We need a trackless battery transfer cart for the steel hall, to carry rolls and coils between bays that have no common crane. The rated load is 20 t, normally two rolls of up to 10 t each, about 1 m across and up to 3.5 m long, lying lengthwise side by side. They must not roll off the sides; the crane crew blocks their inner sides with timber. The crew centres the load lengthwise and keeps its centre within 70 mm of the cart's centre line. On other days flat loads up to 1.4 m wide go on the same deck. Plan on 60 carts a year, and aim for about 45,000 euros each to build.

Keep it within 2.5 m wide and 4.5 m long, with the deck no higher than 550 mm, and let it turn round in an 8 m bay. Empty, it should weigh under 7 t, so the maintenance crane can lift it. Loaded, I want at least 10 m/min, and it has to climb and hold on the 3 % ramps between bays without grounding. The concrete is old: expect 20 mm of height difference from one side of the cart to the other.

One person walks beside it with a pendant or a radio remote. It needs an emergency stop on the cart, a warning while it moves, and it should stop by itself when something stands in its way. A charge should last four hours of ordinary work; our chargers are 48 V with two single-pole plugs. If the controls fail while it's loaded, the electrician must be able to reach them without unloading it.

**Design reasoning**

**What the wheels have to carry**

I allow 6.2 t for the cart, so the loaded total is 26.2 t, or 257 kN. A 3 % ramp plus 2 % rolling resistance needs 0.05 × 257 = 12.9 kN. On two driven wheels of 200 mm radius that is 1,285 N m each.

The load may sit 70 mm off centre, which gives 196 kN × 0.07 = 13.7 kN m of side moment. The floor adds 20 mm of twist.

**Three points on a bad floor**

| Choice | Taken | Rejected | Why it loses |
|---|---|---|---|
| Support | two fixed drive wheels, two casters on a rocker | four stations on a stiff frame | 20 mm of floor error can lift a drive wheel |
| Steering | speed difference of the two drives | four steered, driven stations | twice the motors and reducers, against the cost aim |
| Caster | four narrow wheels, 175 mm trail | one wide roller | it scrubs across its width when it swivels at rest |
| Roll support | wedge saddles along both edges | V-cradle in the middle | it takes away the flat deck |
| Battery | lead-acid, 24 cells, 648 kg | lithium | dearer, and the mass limit leaves room for lead |

Drive wheels stand 1,700 mm apart, 2,800 mm from the caster swivels. The rocker turns freely for about 1.2 degrees, or 28 mm of height between the casters, before polyurethane buffers meet the frame.

With the casters trailing, the drive axle carries 53 % of the total, 136 kN. The heavier wheel takes 136/2 + 13.7/1.7 = 76 kN against its rating of 77.7 kN. Going down a ramp drive end first adds about 1 kN, and 20 mm of side tilt about another, so together they reach some 78 kN.

With both casters swung to one side, the heavier one carries 128.5 × 865/1,380 = 80.5 kN, or 20.1 kN a wheel. The wheels are rated 2,250 kg, or 22.1 kN. Each caster's axle sways 3 degrees so that its four wheels share the load.

**Keeping rolls on a flat deck**

The deck is 2,200 × 4,000 mm, with its top at 500 mm. Six saddles slope at 34 degrees and stand 162 mm high, with 1,550 mm of flat deck between the rows. A 1 m roll touches the slope 86 mm up and rests on the deck 610 mm from the centre line. That leaves 220 mm between two rolls for the timber.

If a 10 t roll lands with its full weight on one slope, it pushes outward with 98.1 × tan 34° = 66 kN. Two 25 mm pins per saddle take this into the deck at 67 MPa in shear. The M12 screws only hold the saddle down.

**A frame between floor and deck**

Two box beams of 14 mm plate straddle the wheels. A 20 t load concentrated at mid-length gives each beam 69 kN m and about 23 MPa. A 10 t roll puts 28 N/mm on the deck plate. Over the rocker, where the supports are about 410 mm apart, the plate sees about 76 MPa.

Each drive wheel needs an arch in both webs. The bearing pads are let into the webs and tie the arches at their heads.

**Torque to climb, and to spin from rest**

Each motor gives 3.5 kW at 1,500 rpm, 22.3 N m. Through 149 : 1 at 83 % this is 2,750 N m at 10 rpm, twice the ramp's need, and 12.7 m/min. The worst case is a loaded spin from rest on dry concrete, which I estimate at 6,600 N m. The controllers' current limit allows 8,000. The reducer is rated 4,300, so its maker must confirm these peaks for repeated starts before release, or a larger one must take its place.

At 8,000 N m the 80 mm shaft end, taken as the 71 mm left under its keyway, sees 114 MPa. Bending at the wheel is 76 kN × 350 mm/4 = 6.7 kN m, or 93 MPa on the 90 mm left under the wheel's keyway. The reducer hangs on the shaft, and its torque arm, 270 mm long, passes 30 kN to two deck ribs. The same 30 kN bends the shaft at its 80 mm shoulder, 262 mm from the arm: 7.9 kN m, or 156 MPa. 42CrMo4 yields above 500 MPa, but fatigue at the shoulder and the keyways isn't shown; it has to be worked out with their notch factors, and may ask for a thicker shaft.

A 40 N m brake on each motor holds about 5,960 N m at the wheel; the ramp asks for 770.

The rocker turns on an 80 mm pin. In reverse the casters swing under the cart, carry 137 kN and stand 175 mm ahead of the pin's middle. The pin's front end then takes 137 × (0.5 + 175/799) = 98 kN at a lever of 87.5 mm: 8.6 kN m, or 171 MPa.

**Making sixty a year**

At this volume, press tools and die-casting dies don't pay. Cut and welded plate does, with sand castings where the shape is solid.

| Pieces | Material | Process, and what it asks |
|---|---|---|
| Deck, beams, most ribs, rocker plates | S355 | laser-cut, MAG welded; corners cut back where welds pass |
| Edge band, posts, ledges | S235 | sawn sections |
| Saddles, covers, cable tray | S235, 10 and 3 mm | laser-cut, bent where needed |
| Bearing pads | S355 | sawn bar; all four faced in one plane after welding |
| Drive wheel cores, bearing seats | cast steel | sand-cast with draft and 8 mm fillets, then machined |
| Caster wheel cores | C45 | turned from hollow bar |
| Drive shafts, caster axles, rocker and sway pins | 42CrMo4 | turned, ground at the seats |
| Cell links, busbars | copper | laser-cut, tinned |
| Control box | DC01 | laser-cut, folded |
| Heat sink | aluminium 6063-T6 | sawn from extrusion, milled |

Motors, reducers, brakes, bearings, slewing rings, tyres, cells and controllers are bought.

**Controls that come out under a load**

The controls sit in a drawer at the drive end. It slides out 650 mm still connected. The cables roll in loops on a tray below, where a clamp holds their fixed ends. Leads to the far end run in two steel conduits. Grease lines end at nipples behind the wheel covers.

**Assembly and service**

1. The frame is welded upside down on its deck, its pads are machined, and it is painted.
2. Each drive unit is built on the bench and bolted in from below.
3. The rocker, with its casters, is lifted in and pinned. A caster can later be unbolted with the rocker in place.
4. The battery is lowered through a flush hatch in the deck.
5. The drawer, saddles and covers follow.

**Check against the brief**

| Target | Verdict |
|---|---|
| 20 t, 70 mm off centre | met on a level floor, 76 of 77.7 kN at the worse drive wheel; missed by about 1 % going down a ramp with the floor 20 mm out as well; the drive tyres must be rated above 78 + 2 + 2 = 82 kN, for 50 mm of load shift and for a cart that weighs 7 t, and a wider tyre needs a longer shaft and webs further apart; load test to follow |
| Rolls 1 m × 3.5 m held outward | met; saddle rows are 3,890 mm long |
| Flat loads 1.4 m wide | met, 1,550 mm |
| 2.5 × 4.5 m, deck 550 mm | met: 2.2 × 4.0 m, 500 mm |
| Turn in 8 m | met without the scanners named below, as it sweeps 7.15 m about the drive axle; they stand out at the corners, and at the full 2.5 × 4.5 m it would sweep 7.7 m; whether their fields still let it turn between walls is to be tested |
| Under 7 t | 6.2 t estimated; to be weighed |
| 10 m/min | met, 12.7 |
| 3 % ramp | met; the crest takes 22 of the 50 mm clearance |
| 20 mm floor error | met with one end 20 mm out, as 28 mm is free; missed with opposite errors of 20 mm at both ends, which press on the buffers; they need 20 + 20 × 1,380/1,700 = 36 mm free, so the buffers must be shorter, and the stiffness that then keeps a one-sided load off the steel stops is to be worked out |
| Four hours | to be tested; 80 % of 21 kWh allows 4.2 kW on average, and level running needs about 1.1 kW at the wheels |
| 48 V chargers, two plugs | met in voltage and poles, with 24 cells and two single-pole sockets; the buyer must still tell us the plugs' size and the charging current, which has to suit the 80 A fuse |
| Pendant or radio, stop on cart, warning | met; a lamp with sounder at each end; the pendant and the remote themselves are loose accessories |
| Stops for obstacles | missed over the full width; one beam at each end, 0.3 to 3 m, sees only a strip; safety laser scanners at two opposite corners must watch the full width and the swing of a turn, at some thousands of euros a cart; their brackets, wiring and fields are to be worked out. The model that follows doesn't have these scanners, the stronger drive tyres, the shorter buffers or the rocker's lock yet, and each of the four holds up its release |
| Controls reached when loaded | met; 610 of the box's 660 mm come out past the deck's edge |
| 45,000 euros | not costed; lead-acid cells, unpowered casters and welded plate serve it, while the scanners and the rocker's lock add to the cost |

The trade-offs, and what must still change:

- The drive-wheel margin is only 2 % on a level floor. About 50 mm of load shift toward the drive end uses it up.
- With only the first 10 t roll aboard, the far drive wheel keeps only 2 to 7 kN, depending on how the casters lie. The cart must stand until the second is on. During loading and unloading, here and in the rear-saddle case below, a lock must hold the rocker where the floor has set it, and a load sensor in the lock must keep it in and the brakes on while the load is one-sided. The lock's room and strength, and the wheel loads with it in, are to be worked out.
- A single 20 t roll against one row is outside the rating. It makes 196 × 0.61 = 120 kN m, and the drive axle can balance 136 × 0.85 = 116. Even with the rocker locked, the near wheels would carry at least 128.5 + 120/1.7 = 199 kN against their 77.7 + 4 × 22.1 = 166, so the backs of the saddles must be stencilled in black, which the model doesn't show yet: 10 t at most on each row.
- A heavy load landed first on one rear saddle, above an estimated 2.7 to 3.4 t, depending on how the casters lie, leans the deck on to the buffers until the rest arrives.
- The battery can be changed only with the deck clear.

design.py (build123d, millimetres) builds the pieces and their assembly, and ends with product, the parts list, where each made piece names the folder of its shop programs. Part 1 of 5:

FILE: design.py
"""Trackless battery transfer cart for 20 t, with six wedge saddles. The control end faces -y."""

import math

from build123d import *


SIDES = (-1, 1)
UP, DOWN, FRONT, REAR = (0, 0, 1), (0, 0, -1), (0, -1, 0), (0, 1, 0)
STANDING = (Align.CENTER, Align.CENTER, Align.MIN)
HANGING = (Align.CENTER, Align.CENTER, Align.MAX)
PITCH = {3: 0.5, 4: 0.7, 5: 0.8, 6: 1, 8: 1.25, 10: 1.5, 12: 1.75, 16: 2, 20: 2.5, 24: 3}
CLEAR = {3: 3.4, 4: 4.5, 5: 5.5, 6: 6.6, 8: 9, 10: 11, 12: 13.5, 16: 17.5, 20: 22}
LEAD_IN, CENTRE_DEPTH = 1, 7
CUT_PLAY, WELD_PLAY = 0.5, 0.2
EDGE_BREAK = 0.5  # cut edges that a hand meets are broken at 45 degrees before painting
CLINCH_HOLE = {3: 4.2, 4: 5.4}
FIXTURE_D = 6.6  # holes by which wide pieces are screwed down for milling

# Deck, and the band of No. 12.6 channel under its edge
DECK_W, DECK_L, DECK_TOP, DECK_CORNER = 2200, 4000, 500, 5
PLATE = 14
LIP = 15
BAND_H, BAND_W, BAND_T = 126, 53, 5.5  # its tapered flanges are drawn as thin as its web
NOSE_H, NOSE_EDGE = 100, 10  # ribs that reach into the band clear the rolled flanges and their root fillets
CLEARANCE = 50
BAND_VENTS, BAND_VENT_D, BAND_VENT_PITCH = 16, 25, 40  # let the cells' gas out at both sides
ANTENNA_Y, ANTENNA_PITCH = -1850, 1.5  # a radio antenna outside the steel on each side
LIFT_AT, LIFT_BOSS_D, LIFT_BOSS_L, EYEBOLT_THREAD = (965, 592), 60, 40, 36  # eyebolts in the gaps between the saddles
UNDER = DECK_TOP - PLATE
BAND_FOOT = UNDER - BAND_H
SIDE_X, END_Y = DECK_W / 2 - LIP, DECK_L / 2 - LIP

# Saddles; their x runs outward from the inner edge of the base
SADDLE_X, SADDLE_W, SADDLE_H, SADDLE_T = 775, 285, 162, 10
SLOPE, CROWN, KNEE_X, KNEE_R = 34, 55, 228, 15
LONG_SADDLE, SHORT_SADDLE, SADDLE_GAP = 1280, 1040, 145
SADDLE_SCREW_X, SADDLE_SCREW_END = 18, 100
NOTCH_W, NOTCH_DEPTH = 26, 22
GUSSET_INSET, GUSSET_TIP, BACK_X = 15, 4, 265
GUSSETS = 6  # in each saddle
SADDLE_PIN_D, SADDLE_PIN_L, SADDLE_PIN_DROP, SADDLE_PIN_X, SADDLE_PIN_END = 25, 30, 12, 185, 160
LONG_SADDLE_Y = SHORT_SADDLE / 2 + SADDLE_GAP + LONG_SADDLE / 2
SADDLE_ROW = ((-LONG_SADDLE_Y, LONG_SADDLE), (0, SHORT_SADDLE), (LONG_SADDLE_Y, LONG_SADDLE))
INNER_KNEE_X = KNEE_X + SADDLE_T * math.tan(math.radians(SLOPE / 2))
SLOPE_RUN = (SADDLE_H - 2 * SADDLE_T) / math.sin(math.radians(SLOPE))
FOOT_X = INNER_KNEE_X - SLOPE_RUN * math.cos(math.radians(SLOPE))

# Covers, their posts and their windows (width, height, sill)
COVER_T, SEAM = 3, 1
RECESS_W = 432
POST_W, POST_T, POST_HOLE, CORNER_POST_W = 40, 6, 15, 50
COVER_SCREW_INSET, COVER_SCREW_EDGE, END_POST_X = 22, 12, 657
WINDOW_X, WINDOW_R = 332, 6
LAMP_WINDOW, SENSOR_WINDOW = (75, 64, 232), (54, 32, 245)
BRACKET_T, BRACKET_R, BRACKET_LIP, BRACKET_SCREW_Z, BRACKET_SCREW_EDGE = 2, 2, 18, -10, 9
LAMP_BRACKET_W, SENSOR_BRACKET_W = 49, 43
BRACKET_DEPTH, DEVICE_Y, DEVICE_SCREW_X = 66, 36, 12
LAMP_D, LAMP_H, SENSOR = 54, 56, (40, 54, 24)
SEAM_Y, SIDE_POST_Y, SEAM_POST_W = 1060, 360, 60
HAND_HOLE_Y, HAND_HOLE = -625, (200, 130, 135)  # through the side cover and the box beam to a brake's release lever
HAND_HOLE_AT = (HAND_HOLE_Y, HAND_HOLE[2])
POST_L, POST_Z = BAND_FOOT - CLEARANCE, (BAND_FOOT + CLEARANCE) / 2
COVER_SCREW_Z = (CLEARANCE + COVER_SCREW_INSET, BAND_FOOT - COVER_SCREW_INSET)
FACE_X, FACE_Y = SIDE_X - COVER_T, END_Y - COVER_T
RECESS_POST_X = RECESS_W / 2 + 2
END_COLUMNS = (RECESS_POST_X + POST_HOLE, END_POST_X, FACE_X - COVER_SCREW_EDGE)
SIDE_COLUMNS = (SIDE_POST_Y, SEAM_Y - COVER_SCREW_EDGE, SEAM_Y + COVER_SCREW_EDGE, FACE_Y - COVER_SCREW_EDGE)
SHELF_TOP = BRACKET_R + BRACKET_T

# Running gear
TRACK, WHEELBASE, WHEEL_D, WHEEL_W = 1700, 2800, 400, 250
CASTER_X, CASTER_D, CASTER_W, TRAIL = 690, 250, 90, 175  # separate wheels and a long trail let a loaded caster swing round at rest
DRIVE_Y, CASTER_Y, AXLE_Z, CASTER_AXLE_Z = -WHEELBASE / 2, WHEELBASE / 2, WHEEL_D / 2, CASTER_D / 2
PRESS_FIT, SLIP_FIT, RUNNING_FIT, SPIGOT_FIT, TYRE_FIT = 0.03, 0.02, 0.06, 0.1, 0.1

# Drive wheel, shaft and bearings 22218; z runs outward from the middle of the wheel
CORE_D, HUB_D, HUB_BORE, RIM_BORE, DISH, TYRE_BAND, TYRE_EDGE = 280, 160, 100, 236, 40, 8, 12
CAST_DRAFT, CAST_FILLET = 2, 8
BEARING_BORE, BEARING_D, BEARING_W, BEARING_SPLIT = 90, 160, 40, 118
COLLAR_D, SPACER_L, SEAL_D, SEAL_W = 110, 30, 130, 12
LOCKNUT_D, LOCKNUT_W, LOCKNUT_PITCH = 120, 16, 2  # KM18
STUB_D, SHORT_OF = 80, 2
WHEEL_KEY, REDUCER_KEY = (28, 16, 200, 10), (22, 14, 220, 9)  # DIN 6885 A: width, height, length, depth in the shaft
MOTOR_KEY, BRAKE_KEY, KEY_ROOM = (8, 7, 50, 4), (8, 7, 25, 4), 0.4
WASHER_D, END_BOLT_DEPTH = 105, 38
BEARING_Z = WHEEL_W / 2 + SPACER_L + BEARING_W / 2

# Bearing seat and caps; z runs from the middle of the bearing away from the wheel, x is up
SEAT_D, SEAT_BACK, SEAT_FACE, SEAT_HEIGHT, SEAT_L, SEAT_FOOT = 220, -42, 30, 112, 450, 32
SEAT_RELIEF_D, SEAT_RELIEF_Z, SEAT_LIP_D, SEAT_LIP, SEAT_FILLET = 146, -24, 118, 4, 8
SEAT_BOLTS_Y, SPOT_FACE_D, SPOT_FACE = (-198, -146, 146, 198), 40, 2
DOWEL_D, DOWEL_L, DOWEL_Y, DOWEL_DEPTH = 12, 30, 60, 18
CAP_D, CAP_T, CAP_PCD, CAP_BOLTS, CAP_BOLT_DEPTH = 210, 12, 186, 6, 21
CAP_ROOM_D, CAP_ROOM_Z, CAP_CROWN_Z, CAP_PLAY, FLOAT = 140, 41, 48, 0.2, 1.5
NIPPLE_Z, NIPPLE_SEAT_D, NIPPLE_DEPTH, GREASE_D = 0, 18, 10, 4
PAD_W, PAD_H, PAD_LAND, PAD_THREAD = 70, 50, 470, 29
SEAT_MID = (SEAT_BACK + SEAT_FACE) / 2
PAD_Z = AXLE_Z + SEAT_HEIGHT

# Reducer 149 : 1; its y runs from the output to the motor
STAGE, MESH_GAP = 5.3, 0.5
CASE_W, CASE_R, CASE_NOSE, CASE_NOSE_R, CASE_WALL, CASE_CHEEK = 240, 148, 365, 110, 14, 24
SLEEVE_D, SLEEVE_L, CASE_BOSS_D, CASE_BOSS, CASE_PCD, CASE_BOLTS, CASE_BOLT_DEPTH = 110, 260, 140, 8, 200, 8, 23
GEAR_D = (160, 180, 260)  # pitch circles of the bevel wheel, the second wheel and the output wheel
BEVEL_FACE, LAYSHAFT_D, INPUT_D, INPUT_Y, INPUT_BEARING = 25, 30, 48, 420, (80, 25, 50)
ARM_T, ARM_R, ARM_EYE, ARM_EYE_R = 20, 125, (170, 210), 55
BUSH_D, BUSH_W, BUSH_L, BUSH_SLEEVE_D = 80, 50, 60, 44
CLEVIS_HOLE, TORQUE_BOLT_L, TORQUE_THREAD, TORQUE_WASHER_T, TORQUE_NUT = 21, 125, 31, 4, (32, 16)  # HV set M20, EN 14399
SECOND_Y = GEAR_D[2] * (1 + 1 / STAGE) / 2 + MESH_GAP
FIRST_Y = SECOND_Y + GEAR_D[1] * (1 + 1 / STAGE) / 2 + MESH_GAP
REDUCER_Z = -(BEARING_Z + FLOAT + BEARING_W / 2 + SPACER_L + SLEEVE_L / 2)
REDUCER_X = TRACK / 2 + REDUCER_Z
ARM_X = REDUCER_X - CASE_W / 2 - ARM_T / 2
SHAFT_START = REDUCER_Z - SLEEVE_L / 2 + SHORT_OF
SHAFT_END = BEARING_Z + BEARING_W / 2 + LOCKNUT_W + SHORT_OF

# Motor with flange IEC B5 FF215, and brake; z runs from the flange to the tail
FLANGE_D, FLANGE_T, SPIGOT_D, SPIGOT_L, FLANGE_PCD = 250, 16, 180, 4, 215
MOTOR_D, MOTOR_L, MOTOR_WALL, SHIELD, FIN_H, FINS = 170, 296, 8, 28, 10, 24
MOTOR_SHAFT_D, MOTOR_SHAFT_L, JOURNAL_D, TAIL_D, TAIL_L = 28, 60, 35, 25, 45
ROTOR_D, STACK_FROM, STACK_TO, WINDING, AIR_GAP = 96, 70, 215, 28, 0.8
TERMINAL_BOX_R, PHASE_ENTRIES, HALL_ENTRY, ENTRY_L = 145, (95, 125, 155), 190, 18
BRAKE_D, BRAKE_L, BRAKE_PCD, DISC_D, DISC_Z, DISC_T, DISC_HUB_D = 150, 62, 132, 112, 9, 10, 44
BRAKE_PLUG_Z, BRAKE_LEVER_R = 42, 150

# Frame
BEAM_FOOT, FLANGE_W, FLANGE_LAND, SNIPE = 74, 150, 12, 15
BAY, PIVOT_BAY = 620, 800
TAIL_RUN, TAIL_FOOT, ARCH_L, ARCH_R, WEB_WINDOW_R = 90, 250, 480, 8, 20
CASTER_ARCH = ((215, BEAM_FOOT), (215, 200), (110, 295))  # a caster swings through the outer web, and its ring bolts are reached here
BAY_RIB_T, BAY_RIB_H, STOP_W, STOP_H, STOPS_X = 20, 80, 25, 60, (740, 925)
ARCH_RIBS_Y, WEB_VENT, WEB_VENT_Z = (150, 220), (260, 60), 440
STAY_X, STAY_FOOT, STAY_TOE, TOW_HOLE_D, TOW_HOLE_AT = 120, 150, 30, 40, (50, 315)
CABLE_TRAY_W, CABLE_TRAY_H, CABLE_TRAY_LAP, CABLE_TRAY_SCREW_X = 480, 40, 60, 200
CABLE_CLAMP_Y, CABLE_CLAMP_L, CABLE_CLAMP_H, CABLE_CLAMP_T, CABLE_CLAMP_SCREWS_X = -1020, 430, 35, 20, (-200, 0, 200)
CONDUIT_D, CONDUIT_T, CONDUIT_Z, CONDUIT_FROM, CONDUIT_TO = 20, 2, 456, -880, 1815
CLIPS_Y, CLIP_W, CLIP_T, CLIP_DROP, CONDUIT_NOTCH = (-660, 640, 850), 16, 2, 24, (34, 50)
GROMMET_D, GROMMET_BORE, GROMMET_LIP, LEAD_X = 30, 15, 3, 280
GREASE_POINTS = {"inner": (-1130, 130), "outer": (-1130, 170), "ring": (1580, 335)}  # nipples in the outer webs, behind the wheel covers
ELBOW_RISE, ELBOW_REACH, GREASE_LINE_D = 8, 16, 6
OUTER_X, INNER_X = (TRACK / 2 + s * (BEARING_Z + SEAT_MID) for s in (1, -1))
WEB_END = END_Y - BAND_W - 2
FRONT_BEAM_Y, DRIVE_BEAM_Y = DRIVE_Y - BAY / 2, DRIVE_Y + BAY / 2
PIVOT_BEAMS_Y = (CASTER_Y - PIVOT_BAY / 2, CASTER_Y + PIVOT_BAY / 2)
BATTERY_BEAM_Y = -DRIVE_BEAM_Y - BAY
REAR_BAY = PIVOT_BEAMS_Y[0] - BATTERY_BEAM_Y
CROSS_HALF, PIVOT_HALF, RIB_L = INNER_X - PLATE / 2, OUTER_X - PLATE / 2, BAY - PLATE
CLEVIS_X = [ARM_X + s * (BUSH_L + PLATE) / 2 for s in SIDES]
RIB_X = CLEVIS_X[0]
FLANGE_SHIFT = (FLANGE_W - PLATE) / 2 - FLANGE_LAND  # flanges stand back from the bays of the rocker and the battery
PIVOT_FLANGE_Y = PIVOT_BAY / 2 + FLANGE_SHIFT
BEAM_W, BEAM_TOP, BATTERY_BAY = OUTER_X - INNER_X - PLATE, UNDER - PLATE, 2 * BATTERY_BEAM_Y - PLATE
BEAM_FLANGE_FROM, BEAM_FLANGE_TO = DRIVE_Y + ARCH_L / 2 + FLANGE_LAND, CASTER_Y - PIVOT_FLANGE_Y - FLANGE_W / 2
CONDUIT_X = CROSS_HALF - CONDUIT_D / 2
BATTERY_FLANGE_Y = BATTERY_BEAM_Y + FLANGE_SHIFT
CABLE_TRAY_Y, CABLE_TRAY_SPAN = (FRONT_BEAM_Y - BATTERY_FLANGE_Y) / 2, -FRONT_BEAM_Y - BATTERY_FLANGE_Y - FLANGE_W

# Caster: four wheels on bearings 6212, on an axle that sways in the fork's leg, under a slewing ring
CASTER_CORE_D, CASTER_WAIST_D = 190, 98
AXLE_D, WHEEL_BEARING_D, WHEEL_BEARING_W, BALL_D = 60, 110, 22, 16
ABUTMENT_D, SUPPORT_RING_T = 75, 3
FORK_T, FORK_D, FORK_Z = 25, 320, 275
LEG_T, LEG_HALF, LEG_FOOT, LEG_KNEE, LEG_HEEL, LEG_TOE, LEG_SLOT_R = 60, 70, 45, 35, 95, 30, 12
AXLE_BOSS_D, AXLE_BOSS_W, AXLE_FLATS, AXLE_NUT_D, AXLE_NUT_W = 100, 74, 80, 80, 11  # KM12
SWAY, SWAY_PIN_D, SWAY_PIN_L, SWAY_BUSH_D = 3, 40, 160, 48
CIRCLIP_D, CIRCLIP_T, CIRCLIP_GROOVE_D, CIRCLIP_GROOVE_W = 48, 1.75, 37.5, 1.85  # DIN 471 for 40
RING_D, RING_BORE, RACE_D, RING_H, RING_STEP, RING_PILOT = 390, 190, 290, 46, 9, 3
RING_PCD, RING_BOLTS, RING_COUNTERBORE, FORK_PCD, FORK_SCREWS = 350, 12, (26, 17), 230, 8
WAIST_HALF, CASTER_PITCH = CASTER_W / 2 - WHEEL_BEARING_W, CASTER_W + 2 * SUPPORT_RING_T
CASTER_ROW = sorted(s * (AXLE_BOSS_W / 2 + k * CASTER_PITCH) for s in SIDES for k in (0.5, 1.5))
RING_Z = FORK_Z + FORK_T - RING_PILOT
RING_PAD_Z = RING_Z + RING_STEP + RING_H - RING_PILOT

# Rocker, and the buffers that catch the deck before its stops
PIVOT_Z, ROCK, PIN_D, PIN_END, PIN_PLAY = 270, 2, 80, 14, 0.3
ROCKER_T, RING_PAD, RING_PAD_HOLE = 25, 440, 270
ROCKER_EDGE = ((365, 150), (395, 215), (450, 262), (510, 275), (920, 275), (920, 380), (700, 380), (640, 420), (410, 420), (380, 388))
ROCKER_RIB_X, ROCKER_RIB_H = 280, 182
ROCKER_BOSS_D, ROCKER_BOSS_BORE, ROCKER_BOSS_Y = 130, 90, 357
BRONZE_D, BRONZE_L, BRONZE_FLANGE_D, BRONZE_FLANGE, SHIM_T, END_PLAY = 100, 90, 130, 10, 2, 0.5
PIVOT_BOSS_D, PIVOT_BOSS_L = 150, 60
KEEPER_L, KEEPER_H, KEEPER_T, KEEPER_BITE, KEEPER_BOLT, KEEPER_BOLT_DEPTH = 100, 40, 12, 10, (26, 50), 22
BUFFER_D, BUFFER_H, BUFFER_PLATE_T, BUFFER_STUD, BUFFER_EDGE, BUFFER_AT = 125, 80, 5, 20, 10, (142, 150)
PIVOT_FACE_Y = ROCKER_BOSS_Y + BRONZE_FLANGE + SHIM_T + END_PLAY + PIVOT_BOSS_L
PIN_HALF = PIVOT_FACE_Y + KEEPER_T + END_PLAY + PIN_END
ROCKER_DECK_Z = RING_PAD_Z + FORK_T

# Battery hatch, flush in the deck, and the ledges that it lies on, which drip outside the battery's tray
HATCH_W, HATCH_R, HATCH_PLUG_X, BATTERY_RIB, BATTERY_RIB_L = 1240, 10, 445, 50, 880
END_LEDGE_W, END_LEDGE_H, SIDE_LEDGE, LEDGE_X = 20, 25, 40, 600
HATCH_L = BATTERY_BAY - 2 * SEAM

# Battery
CELL, CELL_GAP, COLUMNS, ROWS = (176, 210, 330), 2, 6, 4
POLE_D, POLE_H, POLE_Y, POLE_DEPTH, VENT_D = 22, 10, 65, 16, 34
LINK_W, LINK_T, LINK_SLOT, LUG_L, LUG_D = 25, 3, 12, 36, 14
PACK_FUSE, PACK_FUSE_L, PACK_FUSE_CENTRES = (54, 21, 38), 100, 80
TRAY_T, TRAY_R, TRAY_H, TRAY_EAR, TRAY_EAR_W = 5, 5, 340, 58, 160
SKID_W, SKID_T, SKID_X = 80, 12, 280
TRAY_BOLT_OUT, TRAY_BOLT_Y, TRAY_HOLE, TRAY_WASHER_T = 38, 330, 15.5, 2.5
HANGER_W, HANGER_H, HANGER_Z, HANGER_THREAD = 50, 40, 425, 24
SLING_D, SLING_Y, SLING_Z, UPSTAND_W, UPSTAND_TOP = 25, 195, 450, 460, 480
CONNECTOR, CONNECTOR_NOSE, CONNECTOR_Z, CONNECTOR_POLE, CONNECTOR_SCREW_Y = (33, 92, 70), 16, 447, 17.5, (35, 70)
BATTERY_LEADS_X, BATTERY_LEAD_Z = (470, 517), 440
CELL_PITCH_X, CELL_PITCH_Y = CELL[0] + CELL_GAP, CELL[1] + CELL_GAP
CELLS_X = [(k - (COLUMNS - 1) / 2) * CELL_PITCH_X for k in range(COLUMNS)]
CELLS_Y = [(k - (ROWS - 1) / 2) * CELL_PITCH_Y for k in range(ROWS)]
TRAY_L, TRAY_W = COLUMNS * CELL_PITCH_X, ROWS * CELL_PITCH_Y + 2 * TRAY_T
TRAY_BOLT_X, TRAY_BOLTS_Y = TRAY_L / 2 + TRAY_BOLT_OUT, (-TRAY_BOLT_Y, TRAY_BOLT_Y)
END_POLE_Y, POLE_Z = CELLS_Y[-1] + POLE_Y, BEAM_FOOT + TRAY_T + CELL[2] + POLE_H

# Control box in its cradle, and the places (x, height) on its panel
BOX_W, BOX_H, BOX_T, BOX_R, BOX_Z, BOX_FRONT = 398, 161, 2, 2, 156, -1960
LID_H, LID_PLAY, LID_RISE, HANDLE_W, HANDLE_SCREW_X, HANDLE_BACK = 17, 0.3, 3, 76, 18, 42
CRADLE_H, CRADLE_TOP, CRADLE_BACK = 40, 91, 7
START_AT, STOP_AT, KNOB_AT, KEY_AT, PENDANT_AT = (-58, 233), (6, 233), (6, 283), (72, 233), (137, 233)
CHARGE_AT = ((168, 251), (168, 198))
PANEL_THREAD, PANEL_HOLE, DEVICE_L = 22, 22.3, 42
LATCH_AT, LATCH_L, LATCH_W, LATCH_T, LATCH_SCREWS = (-150, 190), 96, 30, 2, (34, 11)
BOLT_D, BOLT_RISE, BOLT_NOSE, BOLT_TAIL, BOLT_KNOB_X, BOLT_THROW = 9, 9, -76, 30, 25, 14
BOX_L, CRADLE_W, BOX_WINDOW_TOP, PILOT_L = 660, 60, 350, 30
LID_SCREW_Y, LID_SCREW_DROP, GASKET_W, GASKET_T = 240, 12, 6, 4.5
BOX_Y = BOX_FRONT + BOX_L / 2
BOX_BACK, LID_TOP = BOX_FRONT + BOX_L, BOX_Z + BOX_H + LID_RISE + BOX_T

# Slides of the control box; their x runs outward from its wall, their y back from their front end
SLIDE_L, SLIDE_H, SLIDE_W, SLIDE_T, SLIDE_TRAVEL, SLIDE_Z, SLIDE_FRONT = 900, 53, 13, 1.5, 650, 235, -1955
SLIDE_STOP, SLIDE_NUT, SLIDE_KEYHOLE_D, SLIDE_SCREWS_Y, RAIL_SCREWS_Y = 8, 2.5, 10, (50, 320, 620), (110, 190, 480, 830)
RAIL_H, RAIL_T = 70, RECESS_POST_X - BOX_W / 2 - SLIDE_W
RAIL_HOLE = 6  # wide for M5, to take up the scatter in the pitch of the slide's nuts

# Heat sink through the floor of the control box, with a fan under each controller
SINK_L, SINK_W, SINK_T, SINK_FINS, SINK_FIN_L, SINK_FIN_H, SINK_FIN_T, SINK_FIN_PITCH = 380, 220, 14, 11, 344, 30, 4, 15
SINK_WINDOW, SINK_SCREWS = (350, 160), [*[(x, s * 102) for s in SIDES for x in (-115, 0, 115)], *[(s * 183, y) for s in SIDES for y in (-45, 45)]]
FAN, FAN_T, FAN_HOLE, FAN_HUB_D, FAN_BLADES = 120, 25, 52.5, 45, 7

# Inside the control box; places are (x, y) from the middle of its floor
MOUNT_W, MOUNT_L, MOUNT_T, MOUNT_Y, STANDOFF_AT, STANDOFF_D, STANDOFF_H = 380, 300, 6, -135, (180, 138), 8.7, 10
STUD_D, STUD_H, BAR_T, FOOT_T = 18, 70, 4, 5
CONTROLLER, CONTROLLER_AT, CONTROLLER_FEET = (140, 170, 60), (115, 130), (58, 93)
PLUS_Y, MINUS_Y, PHASE_Y, PHASE_PITCH, CONTROL_PLUG_Y, HALL_PLUG_Y = -70, -30, 70, 40, 5, 35
CONTACTOR, CONTACTOR_POLE, CONTACTOR_FEET = (56, 84, 62), 30, 35
CHARGE_CONTACTOR, CHARGE_POLE, CHARGE_FEET = (40, 62, 50), 20, 40
FUSE_POLE, FUSE_FEET, FUSE_T = 32, 54, 2
STOP_POLE_X, STOP_POLE_BACK, STOP_DEPTH = 20, 65, 85
CONVERTER, CONVERTER_AT, CONVERTER_FEET, CONVERTER_PLUGS = (110, 70, 35), (100, -235), 63, (-42, -20, 5, 45)
RECEIVER, RECEIVER_AT, RECEIVER_FEET, RECEIVER_PLUGS = (90, 50, 35), (110, -20), 53, (-28, 0, 28)
PLUG_H = 8
BOARD_W, BOARD_L, BOARD_T, BOARD_R, BOARD_AT = 130, 220, 1.6, 3, (-118, -140)
BOARD_HOLES = [(s * x, y) for s in SIDES for x, y in ((59, -104), (42, -2), (59, 104))]
BOARD_STANDOFF_D, BOARD_STANDOFF_H = 4.2, 16
BOARD_PLUGS = {
    "front sensor": (-44, 100), "rear sensor": (-28, 100), "front lamp": (-11, 100), "rear lamp": (4, 100), "left brake": (20, 100), "right brake": (36, 100),
    "left drive": (-30, 84), "right drive": (14, 84), "fans": (56, 84), "contactor": (56, 66), "supply": (56, 46), "charge contactor": (56, 26),
    "radio": (56, -2), "pendant": (56, -30), "plus pilot": (56, -56), "minus pilot": (56, -76), "stop": (38, -101), "start": (22, -101), "speed": (4, -101),
}
POWER_GLAND_HOLE, SIGNAL_GLAND_HOLE, BATTERY_GLAND_Z, SIGNAL_Z, LOW_GLAND_Z = 20.3, 12.3, 285, 292, 195
COAX_X, FAN_LEAD_X, HALL_X, BRAKE_X, FAR_X, NEAR_X = 14, 42, 56, 95, 135, 172
BATTERY_D, PHASE_D, SIGNAL_D, COAX_D = 13, 10, 6, 5  # cables
MOUNT_Z = BOX_Z + STANDOFF_H + MOUNT_T
STUD_Z = MOUNT_Z + STUD_H
LINK_L = CELL_PITCH_Y - 2 * POLE_Y  # the cells' links also join the fuses and the contactors
CONTACTOR_Y = CONTROLLER_AT[1] + PLUS_Y - CONTACTOR_POLE
FUSE_Y = CONTACTOR_Y - CONTACTOR_POLE - LINK_L - FUSE_POLE
FUSES_AT, CHARGE_CONTACTOR_AT = [(0, FUSE_Y), (LINK_L, FUSE_Y)], (2 * LINK_L, FUSE_Y + FUSE_POLE - CHARGE_POLE)
BATTERY_X = STOP_AT[0] + STOP_POLE_X
PHASES_X = [CONTROLLER_AT[0] + k * PHASE_PITCH for k in (1, 0, -1)]
POWER_GLANDS = [(s * x, z) for s in SIDES for x, z in [*((x, STUD_Z + LUG_D / 2) for x in PHASES_X), (BATTERY_X, BATTERY_GLAND_Z)]]
SIGNAL_GLANDS = [*[(s * x, SIGNAL_Z) for s in SIDES for x in (HALL_X, BRAKE_X, FAR_X, NEAR_X)], *[(x, LOW_GLAND_Z) for x in (-COAX_X, COAX_X, FAN_LEAD_X)]]


# Features and placing that many pieces share

def four(x, y):
    return [(i * x, j * y) for i in SIDES for j in SIDES]


def circle_of(count, pcd, start=0):
    turns = [math.radians(start + k * 360 / count) for k in range(count)]
    return [(pcd / 2 * math.cos(a), pcd / 2 * math.sin(a)) for a in turns]


def facing(at, way, x=None):
    """A place whose z points along way."""
    return Plane(origin=at, x_dir=x, z_dir=way).location


def lengthwise(x, y=0, z=0):
    """For a plate that stands along the cart."""
    return Pos(x, y, z) * Plane.YZ.location


def crosswise(y, x=0, z=0):
    """For a plate that stands across the cart."""
    return Pos(x, y, z) * Plane.XZ.location


def cut_circles(places, d):
    with Locations(*places):
        Circle(d / 2, mode=Mode.SUBTRACT)


def drill(places, d, depth):
    with Locations(*places):
        Cylinder(d / 2, depth, align=HANGING, mode=Mode.SUBTRACT)


def tap(places, d, depth):
    """Blind threads, each drilled three pitches deeper."""
    drill(places, d, depth)
    drill(places, d - PITCH[d], depth + 3 * PITCH[d])


def centre_holes(*places):
    """60 degree centres, for turning and grinding."""
    with Locations(*places):
        Cone(0, CENTRE_DEPTH * math.tan(math.radians(30)), CENTRE_DEPTH, align=HANGING, mode=Mode.SUBTRACT)


def at_height(places, z):
    return [(x, y, z) for x, y in places]


def shifted(places, by):
    return [(x + by[0], y + by[1]) for x, y in places]


def disc(d, z0, z1, mode=Mode.ADD):
    with Locations((0, 0, z0)):
        Cylinder(d / 2, z1 - z0, align=STANDING, mode=mode)


def turn(*profile, mode=Mode.ADD):
    """Revolves the corners (radius, z) about Z."""
    with BuildSketch(Plane.XZ) as section:
        Polygon(*profile, align=None)
    revolve(section.sketch, Axis.Z, mode=mode)


def round_edges(part, *rims):
    """The round edges (diameter, z)."""
    edges = part.edges().filter_by(GeomType.CIRCLE)
    return [e for e in edges for d, z in rims if abs(2 * e.radius - d) < 0.001 and (e.arc_center - Vector(0, 0, z)).length < 0.001]


def lead_in(part, *rims, size=LEAD_IN):
    """Chamfers the round edges (diameter, z)."""
    chamfer(round_edges(part, *rims), size)


def cut_edges(face, window=None):
    """The outline and the windows of a plate's face, without its round holes; or only the window at (x, y)."""
    if window:
        return face.inner_wires().sort_by_distance(window)[:1]
    return [wire for wire in (face.outer_wire(), *face.inner_wires()) if wire.edges().filter_by(GeomType.LINE)]


def break_edges(part, window=None):
    """Chamfers a flat plate's cut edges on both faces."""
    faces = part.faces().sort_by(Axis.Z)
    chamfer([edge for face in (faces[0], faces[-1]) for wire in cut_edges(face, window) for edge in wire.edges()], EDGE_BREAK)


def plate(width, length, thickness, *holes, corner=0, broken=False):
    """A rectangle lying on z = 0, with holes (places, diameter)."""
    with BuildPart() as part:
        with BuildSketch() as outline:
            Rectangle(width, length)
            if corner:
                fillet(outline.vertices(), corner)
            for places, d in holes:
                cut_circles(places, d)
        extrude(amount=thickness)
        if broken:
            break_edges(part)
    return part.part


def sleeve(d, bore, length, edge=LEAD_IN):
    """A ring standing on z = 0."""
    with BuildPart() as part:
        disc(d, 0, length)
        Hole(bore / 2)
        if edge:
            chamfer(part.edges().filter_by(GeomType.CIRCLE), edge)
    return part.part


def angle_bar(w, h, length, x_holes=(), y_holes=()):
    """Angle along Z with its heel on the axis; holes are (from the heel, z, diameter) in the leg along X or along Y."""
    with BuildPart() as part:
        with BuildSketch():
            Polygon((0, 0), (w, 0), (w, POST_T), (POST_T, POST_T), (POST_T, h), (0, h), align=None)
        extrude(amount=length / 2, both=True)
        for x, z, d in x_holes:
            drill([facing((x, 0, z), (0, -1, 0))], d, POST_T)
        for y, z, d in y_holes:
            drill([facing((0, y, z), (-1, 0, 0))], d, POST_T)
    return part.part


def bent_section(plane, outside, thickness, radius):
    """A strip bent round the corners of a line that turns left; the metal lies to its left."""
    points = [Vector(p) for p in outside]
    lefts = [Vector(0, 0, 1).cross(b - a).normalized() for a, b in zip(points, points[1:])]
    mitres = [lefts[0], *((a + b) / (1 + a.dot(b)) for a, b in zip(lefts, lefts[1:])), lefts[-1]]
    inside = [p + m * thickness for p, m in zip(points, mitres)]
    with BuildSketch(plane) as section:
        Polygon(*points, *inside[::-1], align=None)
        for corners, r in ((points, radius + thickness), (inside, radius)):
            fillet([v for v in section.vertices() for c in corners[1:-1] if (Vector(v) - c).length < 0.001], r)
    return section.sketch


# Deck and band

def saddle_screws(length):
    return [(SADDLE_SCREW_X, k * (length / 2 - SADDLE_SCREW_END)) for k in (-1, 0, 1)]


def saddle_pins(length):
    return [(SADDLE_PIN_X, s * (length / 2 - SADDLE_PIN_END)) for s in SIDES]


def on_deck(pattern):
    return [(s * (SADDLE_X + x), middle + y) for s in SIDES for middle, length in SADDLE_ROW for x, y in pattern(length)]


def make_deck_plate():
    with BuildPart() as part:
        with BuildSketch():
            RectangleRounded(DECK_W, DECK_L, DECK_CORNER)
            cut_circles(on_deck(saddle_screws), CLEAR[12] + CUT_PLAY)
            cut_circles(on_deck(saddle_pins), SADDLE_PIN_D + 2 * CUT_PLAY)
            cut_circles(four(*LIFT_AT), LIFT_BOSS_D + WELD_PLAY)
            RectangleRounded(HATCH_W + 2 * SEAM, HATCH_L + 2 * SEAM, HATCH_R + SEAM, mode=Mode.SUBTRACT)
        extrude(amount=PLATE)
        break_edges(part)
    return part.part


HATCH_PLUGS = [(s * HATCH_PLUG_X, 0) for s in SIDES]


def make_battery_hatch():  # lifted by two eyebolts, screwed in in place of its plugs
    return plate(HATCH_W, HATCH_L, PLATE, (HATCH_PLUGS, 16), corner=HATCH_R, broken=True)


BAND_VENT_HOLES = [((k - (BAND_VENTS - 1) / 2) * BAND_VENT_PITCH, 0) for k in range(BAND_VENTS)]


def band(length, *holes):
    """Channel along X with its back on z = 0, mitred at both ends, with holes (places, diameter)."""
    with BuildPart() as part:
        with BuildSketch(Plane.XZ):
            Trapezoid(length, BAND_W, 45, align=(Align.CENTER, Align.MIN))
        extrude(amount=BAND_H / 2, both=True)
        with Locations((0, 0, BAND_T)):
            Box(length, BAND_H - 2 * BAND_T, BAND_W, align=STANDING, mode=Mode.SUBTRACT)
        for places, d in holes:
            drill(at_height(places, BAND_T), d, BAND_T)
    return part.part


def make_side_band():
    with BuildPart() as part:
        add(band(2 * END_Y, (BAND_VENT_HOLES, BAND_VENT_D), ([(ANTENNA_Y, 0)], 12)))
        chamfer(part.edges().filter_by(GeomType.CIRCLE).group_by(SortBy.RADIUS)[-1].group_by(Axis.Z)[0], EDGE_BREAK)  # the vents' outer mouths
    return part.part


def make_end_band():
    return band(2 * SIDE_X)


# Box beams, cross beams and ribs; a web's y is the height above the floor

def main_web(rear_edge):
    """A web of a box beam, with the arch for a bearing seat, the slot for its pad, a vent for the battery, and a hand hole."""
    with BuildSketch() as outline:
        Polygon((-WEB_END, UNDER), (-WEB_END, TAIL_FOOT), (TAIL_RUN - WEB_END, BEAM_FOOT), *rear_edge, align=None)
        with Locations((DRIVE_Y, BAND_FOOT)):
            Rectangle(ARCH_L, BAND_FOOT, align=(Align.CENTER, Align.MAX), mode=Mode.SUBTRACT)
            Rectangle(RIB_L + CUT_PLAY, PAD_H + CUT_PLAY, align=(Align.CENTER, Align.MAX), mode=Mode.SUBTRACT)
        with Locations((0, WEB_VENT_Z)):
            RectangleRounded(*WEB_VENT, WEB_WINDOW_R, mode=Mode.SUBTRACT)
        with Locations(HAND_HOLE_AT):
            RectangleRounded(*HAND_HOLE[:2], WEB_WINDOW_R, align=(Align.CENTER, Align.MIN), mode=Mode.SUBTRACT)
    return outline.sketch


def make_outer_web():
    arch = [(CASTER_Y + s * y, z) for s in SIDES for y, z in CASTER_ARCH[::-s]]
    with BuildPart() as part:
        with BuildSketch():
            add(main_web([*arch, (WEB_END - TAIL_RUN, BEAM_FOOT), (WEB_END, TAIL_FOOT), (WEB_END, UNDER)]))
            cut_circles(GREASE_POINTS.values(), 8)
        extrude(amount=PLATE / 2, both=True)
        break_edges(part, HAND_HOLE_AT)
    return part.part


def make_inner_web():
    end = PIVOT_BEAMS_Y[0] - PLATE / 2
    with BuildPart() as part:
        with BuildSketch():
            add(main_web([(end, BEAM_FOOT), (end, UNDER)]))
            cut_circles([(y, CONDUIT_Z - CLIP_DROP) for y in CLIPS_Y], 6)
        extrude(amount=PLATE / 2, both=True)
        break_edges(part, HAND_HOLE_AT)
    return part.part


def sniped(half, foot, top=UNDER):
    """A web's outline, its upper corners cut to clear the welds that run past them."""
    with BuildSketch() as outline:
        with Locations((0, foot)):
            Rectangle(2 * half, top - foot, align=(Align.CENTER, Align.MIN))
        chamfer(outline.vertices().group_by(Axis.Y)[-1], SNIPE)
    return outline.sketch


def rib(half, foot, top=UNDER, holes=(), notches=()):
    """holes: (places, diameter); notches: (places, width, height), about those places."""
    with BuildPart() as part:
        with BuildSketch():
            add(sniped(half, foot, top))
            for places, d in holes:
                cut_circles(places, d)
            for places, width, height in notches:
                with Locations(*places):
                    Rectangle(width, height, mode=Mode.SUBTRACT)
        extrude(amount=PLATE / 2, both=True)
    return part.part


CONDUIT_WAYS = ([(s * CROSS_HALF, UNDER) for s in SIDES], 2 * CONDUIT_NOTCH[0], 2 * CONDUIT_NOTCH[1])


def make_beam_rib():
    return rib(BEAM_W / 2, BEAM_FOOT, BEAM_TOP)


def make_arch_rib():  # ties the webs over a drive wheel against side loads
    return rib(BEAM_W / 2, BAND_FOOT, BEAM_TOP)


def make_beam_top():  # backs the deck, and takes the saddles' screws
    screws, bosses = ([(x - TRACK / 2, y) for x, y in places if x > 0] for places in (on_deck(saddle_screws), four(*LIFT_AT)))
    return plate(BEAM_W, 2 * WEB_END, PLATE, (screws, 12), (bosses, LIFT_BOSS_D + WELD_PLAY))


def make_beam_flange():
    return plate(OUTER_X - INNER_X + PLATE + 2 * FLANGE_LAND, BEAM_FLANGE_TO - BEAM_FLANGE_FROM, PLATE, broken=True)


def make_front_web():
    with BuildPart() as part:
        with BuildSketch():
            add(sniped(CROSS_HALF, BEAM_FOOT))
            with Locations((0, CRADLE_TOP)):
                RectangleRounded(2 * RECESS_POST_X, BOX_WINDOW_TOP - CRADLE_TOP, ARCH_R, align=(Align.CENTER, Align.MIN), mode=Mode.SUBTRACT)
            cut_circles([(s * LEAD_X, SIGNAL_Z) for s in SIDES], GROMMET_D)
        extrude(amount=PLATE / 2, both=True)
    return part.part


def make_drive_web():  # shallow, so that the reducers pass under it
    return rib(CROSS_HALF, BAND_FOOT)


def make_battery_web():
    return rib(CROSS_HALF, BEAM_FOOT, holes=[([(x, BATTERY_LEAD_Z) for x in BATTERY_LEADS_X], GROMMET_D)], notches=[CONDUIT_WAYS])


CROSS_FLANGE_HOLES = [(s * CABLE_TRAY_SCREW_X, (FLANGE_W - CABLE_TRAY_LAP) / 2) for s in SIDES]
CABLE_TRAY_HOLES = four(CABLE_TRAY_SCREW_X, (CABLE_TRAY_SPAN + CABLE_TRAY_LAP) / 2)
CABLE_CLAMP_HOLES = [(x, CABLE_CLAMP_Y - CABLE_TRAY_Y) for x in CABLE_CLAMP_SCREWS_X]
CABLE_TRAY_SIDE, CABLE_TRAY_L, CABLE_TRAY_HOLE = CABLE_TRAY_SPAN - 2 * FLANGE_LAND, CABLE_TRAY_SPAN + 2 * CABLE_TRAY_LAP, CLEAR[6] + SEAM / 2


def make_cross_flange():
    return plate(2 * (INNER_X - PAD_W / 2 - FLANGE_LAND), FLANGE_W, PLATE, (CROSS_FLANGE_HOLES, 6), broken=True)


def make_cable_tray():  # carries the loops of cable that let the control box be drawn out
    half = CABLE_TRAY_W / 2
    with BuildPart() as part:
        extrude(bent_section(Plane.XZ, [(-half, CABLE_TRAY_H), (-half, 0), (half, 0), (half, CABLE_TRAY_H)], COVER_T, COVER_T), CABLE_TRAY_SIDE / 2, both=True)
        Box(CABLE_TRAY_W - 4 * COVER_T, CABLE_TRAY_L, COVER_T, align=STANDING)
        drill(at_height(CABLE_TRAY_HOLES + CABLE_CLAMP_HOLES, COVER_T), CABLE_TRAY_HOLE, COVER_T)
    return part.part


LOOPS = [(BATTERY_X, BATTERY_D), *[(x, PHASE_D) for x in PHASES_X], *[(x, SIGNAL_D) for x in (HALL_X, BRAKE_X, FAR_X, NEAR_X)], (COAX_X, COAX_D)]
CABLE_CLAMP_THREAD = 24


def make_cable_clamp():  # holds the fixed end of each loop down on the tray
    with BuildPart() as part:
        with BuildSketch():
            Rectangle(CABLE_CLAMP_L, CABLE_CLAMP_H, align=(Align.CENTER, Align.MIN))
            for x, d in LOOPS:
                with Locations(*[(s * x, 0) for s in SIDES]):
                    SlotOverall(2 * d, d, rotation=90, mode=Mode.SUBTRACT)
        extrude(amount=CABLE_CLAMP_T / 2, both=True)
        tap([facing((x, 0, 0), FRONT) for x in CABLE_CLAMP_SCREWS_X], 6, CABLE_CLAMP_THREAD)
    return part.part


def make_pivot_web():
    holes = [([(0, PIVOT_Z)], PIVOT_BOSS_D + WELD_PLAY), ([(s * (CONDUIT_X - 1), CONDUIT_Z) for s in SIDES], CONDUIT_D + 4)]
    return rib(PIVOT_HALF, BEAM_FOOT, holes=holes, notches=[([(s * TRACK / 2, UNDER) for s in SIDES], BEAM_W + 2 * CUT_PLAY, 2 * PLATE)])


def make_pivot_flange():
    return plate(2 * (OUTER_X + PLATE / 2 + FLANGE_LAND), FLANGE_W, PLATE, broken=True)


def make_deck_rib():
    return rib(RIB_L / 2, BAND_FOOT)


def make_torque_rib():  # two of them are the clevis of a torque arm; they are welded on to a dummy bush
    return rib(RIB_L / 2, BAND_FOOT, holes=[([(ARM_EYE[0], AXLE_Z + ARM_EYE[1])], CLEVIS_HOLE)])


def grid_rib(bay):
    """Halved over the grid's cross rib."""
    return rib((bay - PLATE) / 2, BAND_FOOT, notches=[([(0, BAND_FOOT)], PLATE + WELD_PLAY, BAND_H)])


def make_grid_rib():
    return grid_rib(BAY)


def make_rear_grid_rib():
    return grid_rib(REAR_BAY)


def make_grid_cross_rib():
    return rib(CROSS_HALF, BAND_FOOT, notches=[([(k * RIB_X, UNDER) for k in (-1, 0, 1)], PLATE + WELD_PLAY, BAND_H), CONDUIT_WAYS])


def stay(*edge, holes=()):
    """A plate that stands out from a cross beam at x = 0; the edge runs from its foot round to the deck."""
    with BuildPart() as part:
        with BuildSketch():
            Polygon(*edge, (SNIPE, UNDER), (0, UNDER - SNIPE), align=None)
            for places, d in holes:
                cut_circles(places, d)
        extrude(amount=PLATE / 2, both=True)
    return part.part


def into_band(beam_y):
    """The end of a plate that reaches from an outermost cross beam into the band's channel."""
    reach = END_Y - abs(beam_y) - PLATE / 2
    step, nose = reach - BAND_W - CUT_PLAY, reach - BAND_T
    low, high = (UNDER - (BAND_H + s * NOSE_H) / 2 for s in (1, -1))
    return [(step, BAND_FOOT), (step, low), (nose - NOSE_EDGE, low), (nose, low + NOSE_EDGE), (nose, high - NOSE_EDGE), (nose - NOSE_EDGE, high), (step, high), (step, UNDER)]


def make_end_rib():
    return stay((0, BAND_FOOT), *into_band(FRONT_BEAM_Y))


def make_rear_end_rib():
    return stay((0, BAND_FOOT), *into_band(PIVOT_BEAMS_Y[1]))


def make_front_pivot_stay():  # takes the rocker's thrust, when a caster meets an obstacle, to the grid's cross rib
    reach = REAR_BAY / 2 - PLATE
    return stay((0, STAY_FOOT), (STAY_TOE, STAY_FOOT), (reach, BAND_FOOT), (reach, UNDER - SNIPE), (reach - SNIPE, UNDER))


def make_rear_pivot_stay():  # the same, to the end band; a towing shackle goes through its hole
    return stay((0, STAY_FOOT), (STAY_TOE, STAY_FOOT), *into_band(PIVOT_BEAMS_Y[1]), holes=[([TOW_HOLE_AT], TOW_HOLE_D)])


def make_bay_rib():  # shallow, over the rocker
    return plate(BAY_RIB_T, PIVOT_BAY - PLATE, BAY_RIB_H)


def make_rocker_stop():  # a pair of them also stiffens the beam's top over the buffers
    return plate(STOP_W, PIVOT_BAY - PLATE, STOP_H)


def make_battery_rib():  # under the hatch, between two rows of the cells' poles
    return plate(BATTERY_RIB, BATTERY_RIB_L, BATTERY_RIB)


def make_end_ledge():
    return plate(END_LEDGE_W, 2 * LEDGE_X, END_LEDGE_H)


def make_side_ledge():
    return plate(SIDE_LEDGE, BATTERY_BAY, SIDE_LEDGE)


def make_battery_hanger():
    with BuildPart() as part:
        Box(HANGER_W, BATTERY_BAY, HANGER_H, align=HANGING)
        tap([(0, y) for y in TRAY_BOLTS_Y], 12, HANGER_THREAD)
    return part.part


def make_lifting_boss():  # tapped M24, and welded to the deck and the beam's top
    return sleeve(LIFT_BOSS_D, 24, LIFT_BOSS_L, edge=2 * LEAD_IN)


def make_wheel_pad():  # its ends are let into the web, so that it ties the arch; its machined land is z = 0
    with BuildPart() as part:
        with Locations((0, 0, PAD_Z - BAND_FOOT)):
            Box(RIB_L, PAD_W, PAD_H, align=STANDING)
        Box(PAD_LAND, PAD_W, PAD_H, align=STANDING, mode=Mode.SUBTRACT)
        tap([(x, 0) for x in SEAT_BOLTS_Y], 20, PAD_THREAD)
        drill([(s * DOWEL_Y, 0) for s in SIDES], DOWEL_D, DOWEL_DEPTH)
    return part.part


KEEPER_HOLES = [(s * KEEPER_BOLT[0], KEEPER_BOLT[1]) for s in SIDES]


def make_pivot_boss():  # the two are welded in on one mandrel, which keeps their bores in line
    with BuildPart() as part:
        disc(PIVOT_BOSS_D, -PIVOT_BOSS_L, 0)
        Hole((PIN_D + PIN_PLAY) / 2)
        chamfer(part.edges().filter_by(GeomType.CIRCLE), LEAD_IN)
        tap(KEEPER_HOLES, 12, KEEPER_BOLT_DEPTH)
    return part.part


def make_conduit():
    return sleeve(CONDUIT_D, CONDUIT_D - 2 * CONDUIT_T, CONDUIT_TO - CONDUIT_FROM, edge=0)


# Posts behind the covers, and the cradle of the control box

POST_HOLES_Z = [z - POST_Z for z in COVER_SCREW_Z]
POST_HOLES = [(POST_HOLE, z, 6) for z in POST_HOLES_Z]
CORNER_HOLES = [(COVER_SCREW_EDGE, z, 6) for z in POST_HOLES_Z]
SEAM_HOLES = [(SEAM_POST_W / 2 + s * COVER_SCREW_EDGE, z, 6) for s in SIDES for z in POST_HOLES_Z]
BOLT_HOLE = (FACE_Y + BOX_FRONT - BOLT_RISE, POST_Z - LATCH_AT[1], BOLT_D + 2)
RAIL_HOLES = [(0, y - SLIDE_L / 2) for y in RAIL_SCREWS_Y]


def make_cover_post():
    return angle_bar(POST_W, POST_W, POST_L, POST_HOLES)


def make_latch_post():
    return angle_bar(POST_W, POST_W, POST_L, POST_HOLES, [BOLT_HOLE])


def make_corner_post():
    return angle_bar(CORNER_POST_W, CORNER_POST_W, POST_L, CORNER_HOLES, CORNER_HOLES)


def make_seam_post():
    return angle_bar(SEAM_POST_W, POST_W, POST_L, SEAM_HOLES)


def make_cradle_bar():
    return angle_bar(CRADLE_H, CRADLE_W, 2 * RECESS_POST_X)


def make_box_rail():  # carries a slide
    return plate(RAIL_H, SLIDE_L, RAIL_T, (RAIL_HOLES, RAIL_HOLE))

# Saddles

def saddle_base(length):
    with BuildPart() as part:
        with BuildSketch():
            Rectangle(SADDLE_W, length, align=(Align.MIN, Align.CENTER))
            cut_circles(saddle_screws(length), CLEAR[12])
            cut_circles(saddle_pins(length), SADDLE_PIN_D + WELD_PLAY)
        extrude(amount=SADDLE_T)
        break_edges(part)
    return part.part


def saddle_slope(length):
    foot = Plane((Pos(FOOT_X, 0, SADDLE_T) * Rot(0, -SLOPE, 0)))
    toe = foot.from_local_coords((0, 0, SADDLE_T))
    with BuildPart() as part:
        extrude(bent_section(Plane.XZ, [(KNEE_X + CROWN, SADDLE_H), (KNEE_X, SADDLE_H), (toe.X, toe.Z)], SADDLE_T, KNEE_R), length / 2, both=True)
        ends = [edge for face in part.faces().filter_by(Axis.Y) for edge in face.edges() if not math.isclose(edge.length, SADDLE_T)]
        toe_edge, *_, crown_edge, crown_under = part.edges().filter_by(Axis.Y).sort_by(Axis.X)
        chamfer([*ends, toe_edge, crown_edge, crown_under], EDGE_BREAK)  # the toe's lower edge is welded
        with BuildSketch(foot):
            with Locations(*[(0, y) for _, y in saddle_screws(length)]):
                SlotOverall(2 * NOTCH_DEPTH, NOTCH_W)
        extrude(amount=SADDLE_T, mode=Mode.SUBTRACT)
    return part.part


def saddle_back(length):
    return plate(length, SADDLE_H - 2 * SADDLE_T, SADDLE_T, broken=True)


def make_long_saddle_base():
    return saddle_base(LONG_SADDLE)


def make_short_saddle_base():
    return saddle_base(SHORT_SADDLE)


def make_long_saddle_slope():
    return saddle_slope(LONG_SADDLE)


def make_short_saddle_slope():
    return saddle_slope(SHORT_SADDLE)


def make_long_saddle_back():
    return saddle_back(LONG_SADDLE)


def make_short_saddle_back():
    return saddle_back(SHORT_SADDLE)


def gusset_places(length):
    span = length - 2 * GUSSET_INSET - SADDLE_T
    return [span * (k / (GUSSETS - 1) - 0.5) for k in range(GUSSETS)]


def make_saddle_gusset():  # its blunt tip vents the saddle
    tip, top = FOOT_X + GUSSET_TIP / math.tan(math.radians(SLOPE)), SADDLE_H - SADDLE_T
    with BuildPart() as part:
        with BuildSketch() as outline:
            Polygon((tip, SADDLE_T), (BACK_X, SADDLE_T), (BACK_X, top), (INNER_KNEE_X, top), (tip, SADDLE_T + GUSSET_TIP), align=None)
            fillet(outline.vertices().sort_by_distance((INNER_KNEE_X, top, 0))[0], KNEE_R)
        extrude(amount=SADDLE_T / 2, both=True)
    return part.part


def make_saddle_pin():  # takes the outward thrust into the deck
    with BuildPart() as part:
        disc(SADDLE_PIN_D, 0, SADDLE_PIN_L)
        lead_in(part, (SADDLE_PIN_D, 0), size=2)
    return part.part


# Covers; x runs along them, y is the height above the floor

def bracket_screws(x, window, width):
    return [(x + s * (width / 2 - BRACKET_SCREW_EDGE), window[2] + BRACKET_SCREW_Z) for s in SIDES]


LAMP_SCREWS = bracket_screws(WINDOW_X, LAMP_WINDOW, LAMP_BRACKET_W)
SENSOR_SCREWS = bracket_screws(-WINDOW_X, SENSOR_WINDOW, SENSOR_BRACKET_W)


def cover(x0, x1, columns, windows=(), nuts=()):
    with BuildPart() as part:
        with BuildSketch():
            with Locations((x0, CLEARANCE)):
                Rectangle(x1 - x0, POST_L - SEAM, align=(Align.MIN, Align.MIN))
            cut_circles([(x, z) for x in columns for z in COVER_SCREW_Z], CLEAR[6] + SEAM / 2)
            for x, (width, height, sill) in windows:
                with Locations((x, sill + height / 2)):
                    RectangleRounded(width, height, WINDOW_R, mode=Mode.SUBTRACT)
            if nuts:
                cut_circles(nuts, CLINCH_HOLE[4])
        extrude(amount=COVER_T)
        break_edges(part)
    return part.part


def make_left_cover():
    return cover(-SIDE_X, -RECESS_W / 2, [-x for x in END_COLUMNS], [(-WINDOW_X, SENSOR_WINDOW)], SENSOR_SCREWS)


def make_right_cover():
    return cover(RECESS_W / 2, SIDE_X, END_COLUMNS, [(WINDOW_X, LAMP_WINDOW)], LAMP_SCREWS)


def make_rear_cover():
    return cover(-SIDE_X, SIDE_X, [s * x for s in SIDES for x in END_COLUMNS], [(-WINDOW_X, SENSOR_WINDOW), (WINDOW_X, LAMP_WINDOW)], SENSOR_SCREWS + LAMP_SCREWS)


def make_side_cover():  # with the hand hole
    half = SEAM_Y - SEAM / 2
    return cover(-half, half, [s * y for s in SIDES for y in SIDE_COLUMNS[:2]], [(HAND_HOLE_Y, HAND_HOLE)])


def make_wheel_cover():
    half = (FACE_Y - SEAM_Y) / 2
    return cover(SEAM / 2 - half, half - SEAM / 2, [s * (half - COVER_SCREW_EDGE) for s in SIDES])


DEVICE_SCREWS = [(s * DEVICE_SCREW_X, DEVICE_Y) for s in SIDES]


def bracket(width):
    """A shelf that reaches in over a window's sill; the origin is on the sill, at the cover's outer face."""
    with BuildPart() as part:
        extrude(bent_section(Plane.YZ, [(BRACKET_DEPTH, SHELF_TOP), (-BRACKET_T, SHELF_TOP), (-BRACKET_T, -BRACKET_LIP)], BRACKET_T, BRACKET_R), width / 2, both=True)
        drill([facing((s * (width / 2 - BRACKET_SCREW_EDGE), -BRACKET_T, BRACKET_SCREW_Z), FRONT) for s in SIDES], CLEAR[4], BRACKET_T)
        drill(at_height(DEVICE_SCREWS, SHELF_TOP), CLEAR[4], BRACKET_T)
    return part.part


def make_lamp_bracket():
    return bracket(LAMP_BRACKET_W)


def make_sensor_bracket():
    return bracket(SENSOR_BRACKET_W)


# Drive unit

def key_seat(d, z, key):
    """Cuts a round-ended keyway into the +x side of a shaft."""
    width, height, length, depth = key
    with BuildSketch(Plane.YZ.offset(d / 2 - depth)) as slot:
        with Locations((0, z)):
            SlotOverall(length, width, rotation=90)
    extrude(slot.sketch, height, mode=Mode.SUBTRACT)


def keyway_top(d, key):
    return d / 2 + key[1] - key[3] + KEY_ROOM


def keyway(d, z0, z1, key):
    """Cuts a keyway along the +x side of a bore."""
    with Locations((0, 0, z0)):
        Box(keyway_top(d, key), key[0], z1 - z0, align=(Align.MIN, Align.CENTER, Align.MIN), mode=Mode.SUBTRACT)


JOURNAL = BEARING_BORE + PRESS_FIT
THREAD_Z = BEARING_Z + BEARING_W / 2 - SHORT_OF
RELIEF_W, RELIEF_DEPTH = 4, 1.5
SHAFT_STEPS = [  # diameter, from, to
    (STUB_D - SLIP_FIT, SHAFT_START, REDUCER_Z + SLEEVE_L / 2 + SHORT_OF),  # 80 g6, in the reducer
    (JOURNAL, REDUCER_Z + SLEEVE_L / 2 + SHORT_OF, -WHEEL_W / 2 - SPACER_L - FLOAT),  # 90 m6
    (COLLAR_D, -WHEEL_W / 2 - SPACER_L - FLOAT, -WHEEL_W / 2),
    (HUB_BORE + PRESS_FIT, -WHEEL_W / 2, WHEEL_W / 2 - SHORT_OF),  # 100 m6
    (JOURNAL, WHEEL_W / 2 - SHORT_OF, THREAD_Z - RELIEF_W),  # 90 m6
    (BEARING_BORE - 2 * RELIEF_DEPTH, THREAD_Z - RELIEF_W, THREAD_Z),
    (BEARING_BORE, THREAD_Z, SHAFT_END),  # M90 x 2
]
STUB_FILLET, JOURNAL_FILLET, HUB_FILLET = 3, 2, 1  # at the shoulders that carry the torque; they clear the corners of reducer, bearing and hub


def make_drive_shaft():
    stub, journal, _, hub = SHAFT_STEPS[:4]
    with BuildPart() as part:
        for d, z0, z1 in SHAFT_STEPS:
            disc(d, z0, z1)
        fillet(round_edges(part, (stub[0], stub[2])), STUB_FILLET)
        fillet(round_edges(part, (journal[0], journal[2])), JOURNAL_FILLET)
        fillet(round_edges(part, (hub[0], hub[1])), HUB_FILLET)
        lead_in(part, *[(d, z0) for d, z0, _ in SHAFT_STEPS[:3]], *[(d, z1) for d, _, z1 in SHAFT_STEPS[2:4]])
        lead_in(part, (BEARING_BORE, SHAFT_END), size=RELIEF_DEPTH)
        key_seat(HUB_BORE, 0, WHEEL_KEY)
        key_seat(STUB_D, REDUCER_Z, REDUCER_KEY)
        tap([facing((0, 0, SHAFT_START), DOWN)], 20, END_BOLT_DEPTH)
        centre_holes((0, 0, SHAFT_END))
    return part.part


def dish(hub_d, rim_bore, face, depth):
    """Cuts the cast recess between hub and rim into both sides of a wheel."""
    lean = depth * math.tan(math.radians(2 * CAST_DRAFT))
    for s in SIDES:
        with BuildSketch(Plane.XZ) as section:
            Polygon((hub_d / 2, s * face), (hub_d / 2 + lean, s * (face - depth)), (rim_bore / 2 - lean, s * (face - depth)), (rim_bore / 2, s * face), align=None)
            fillet(section.vertices().group_by(Axis.Y)[0 if s > 0 else -1], CAST_FILLET)
        revolve(section.sketch, Axis.Z, mode=Mode.SUBTRACT)
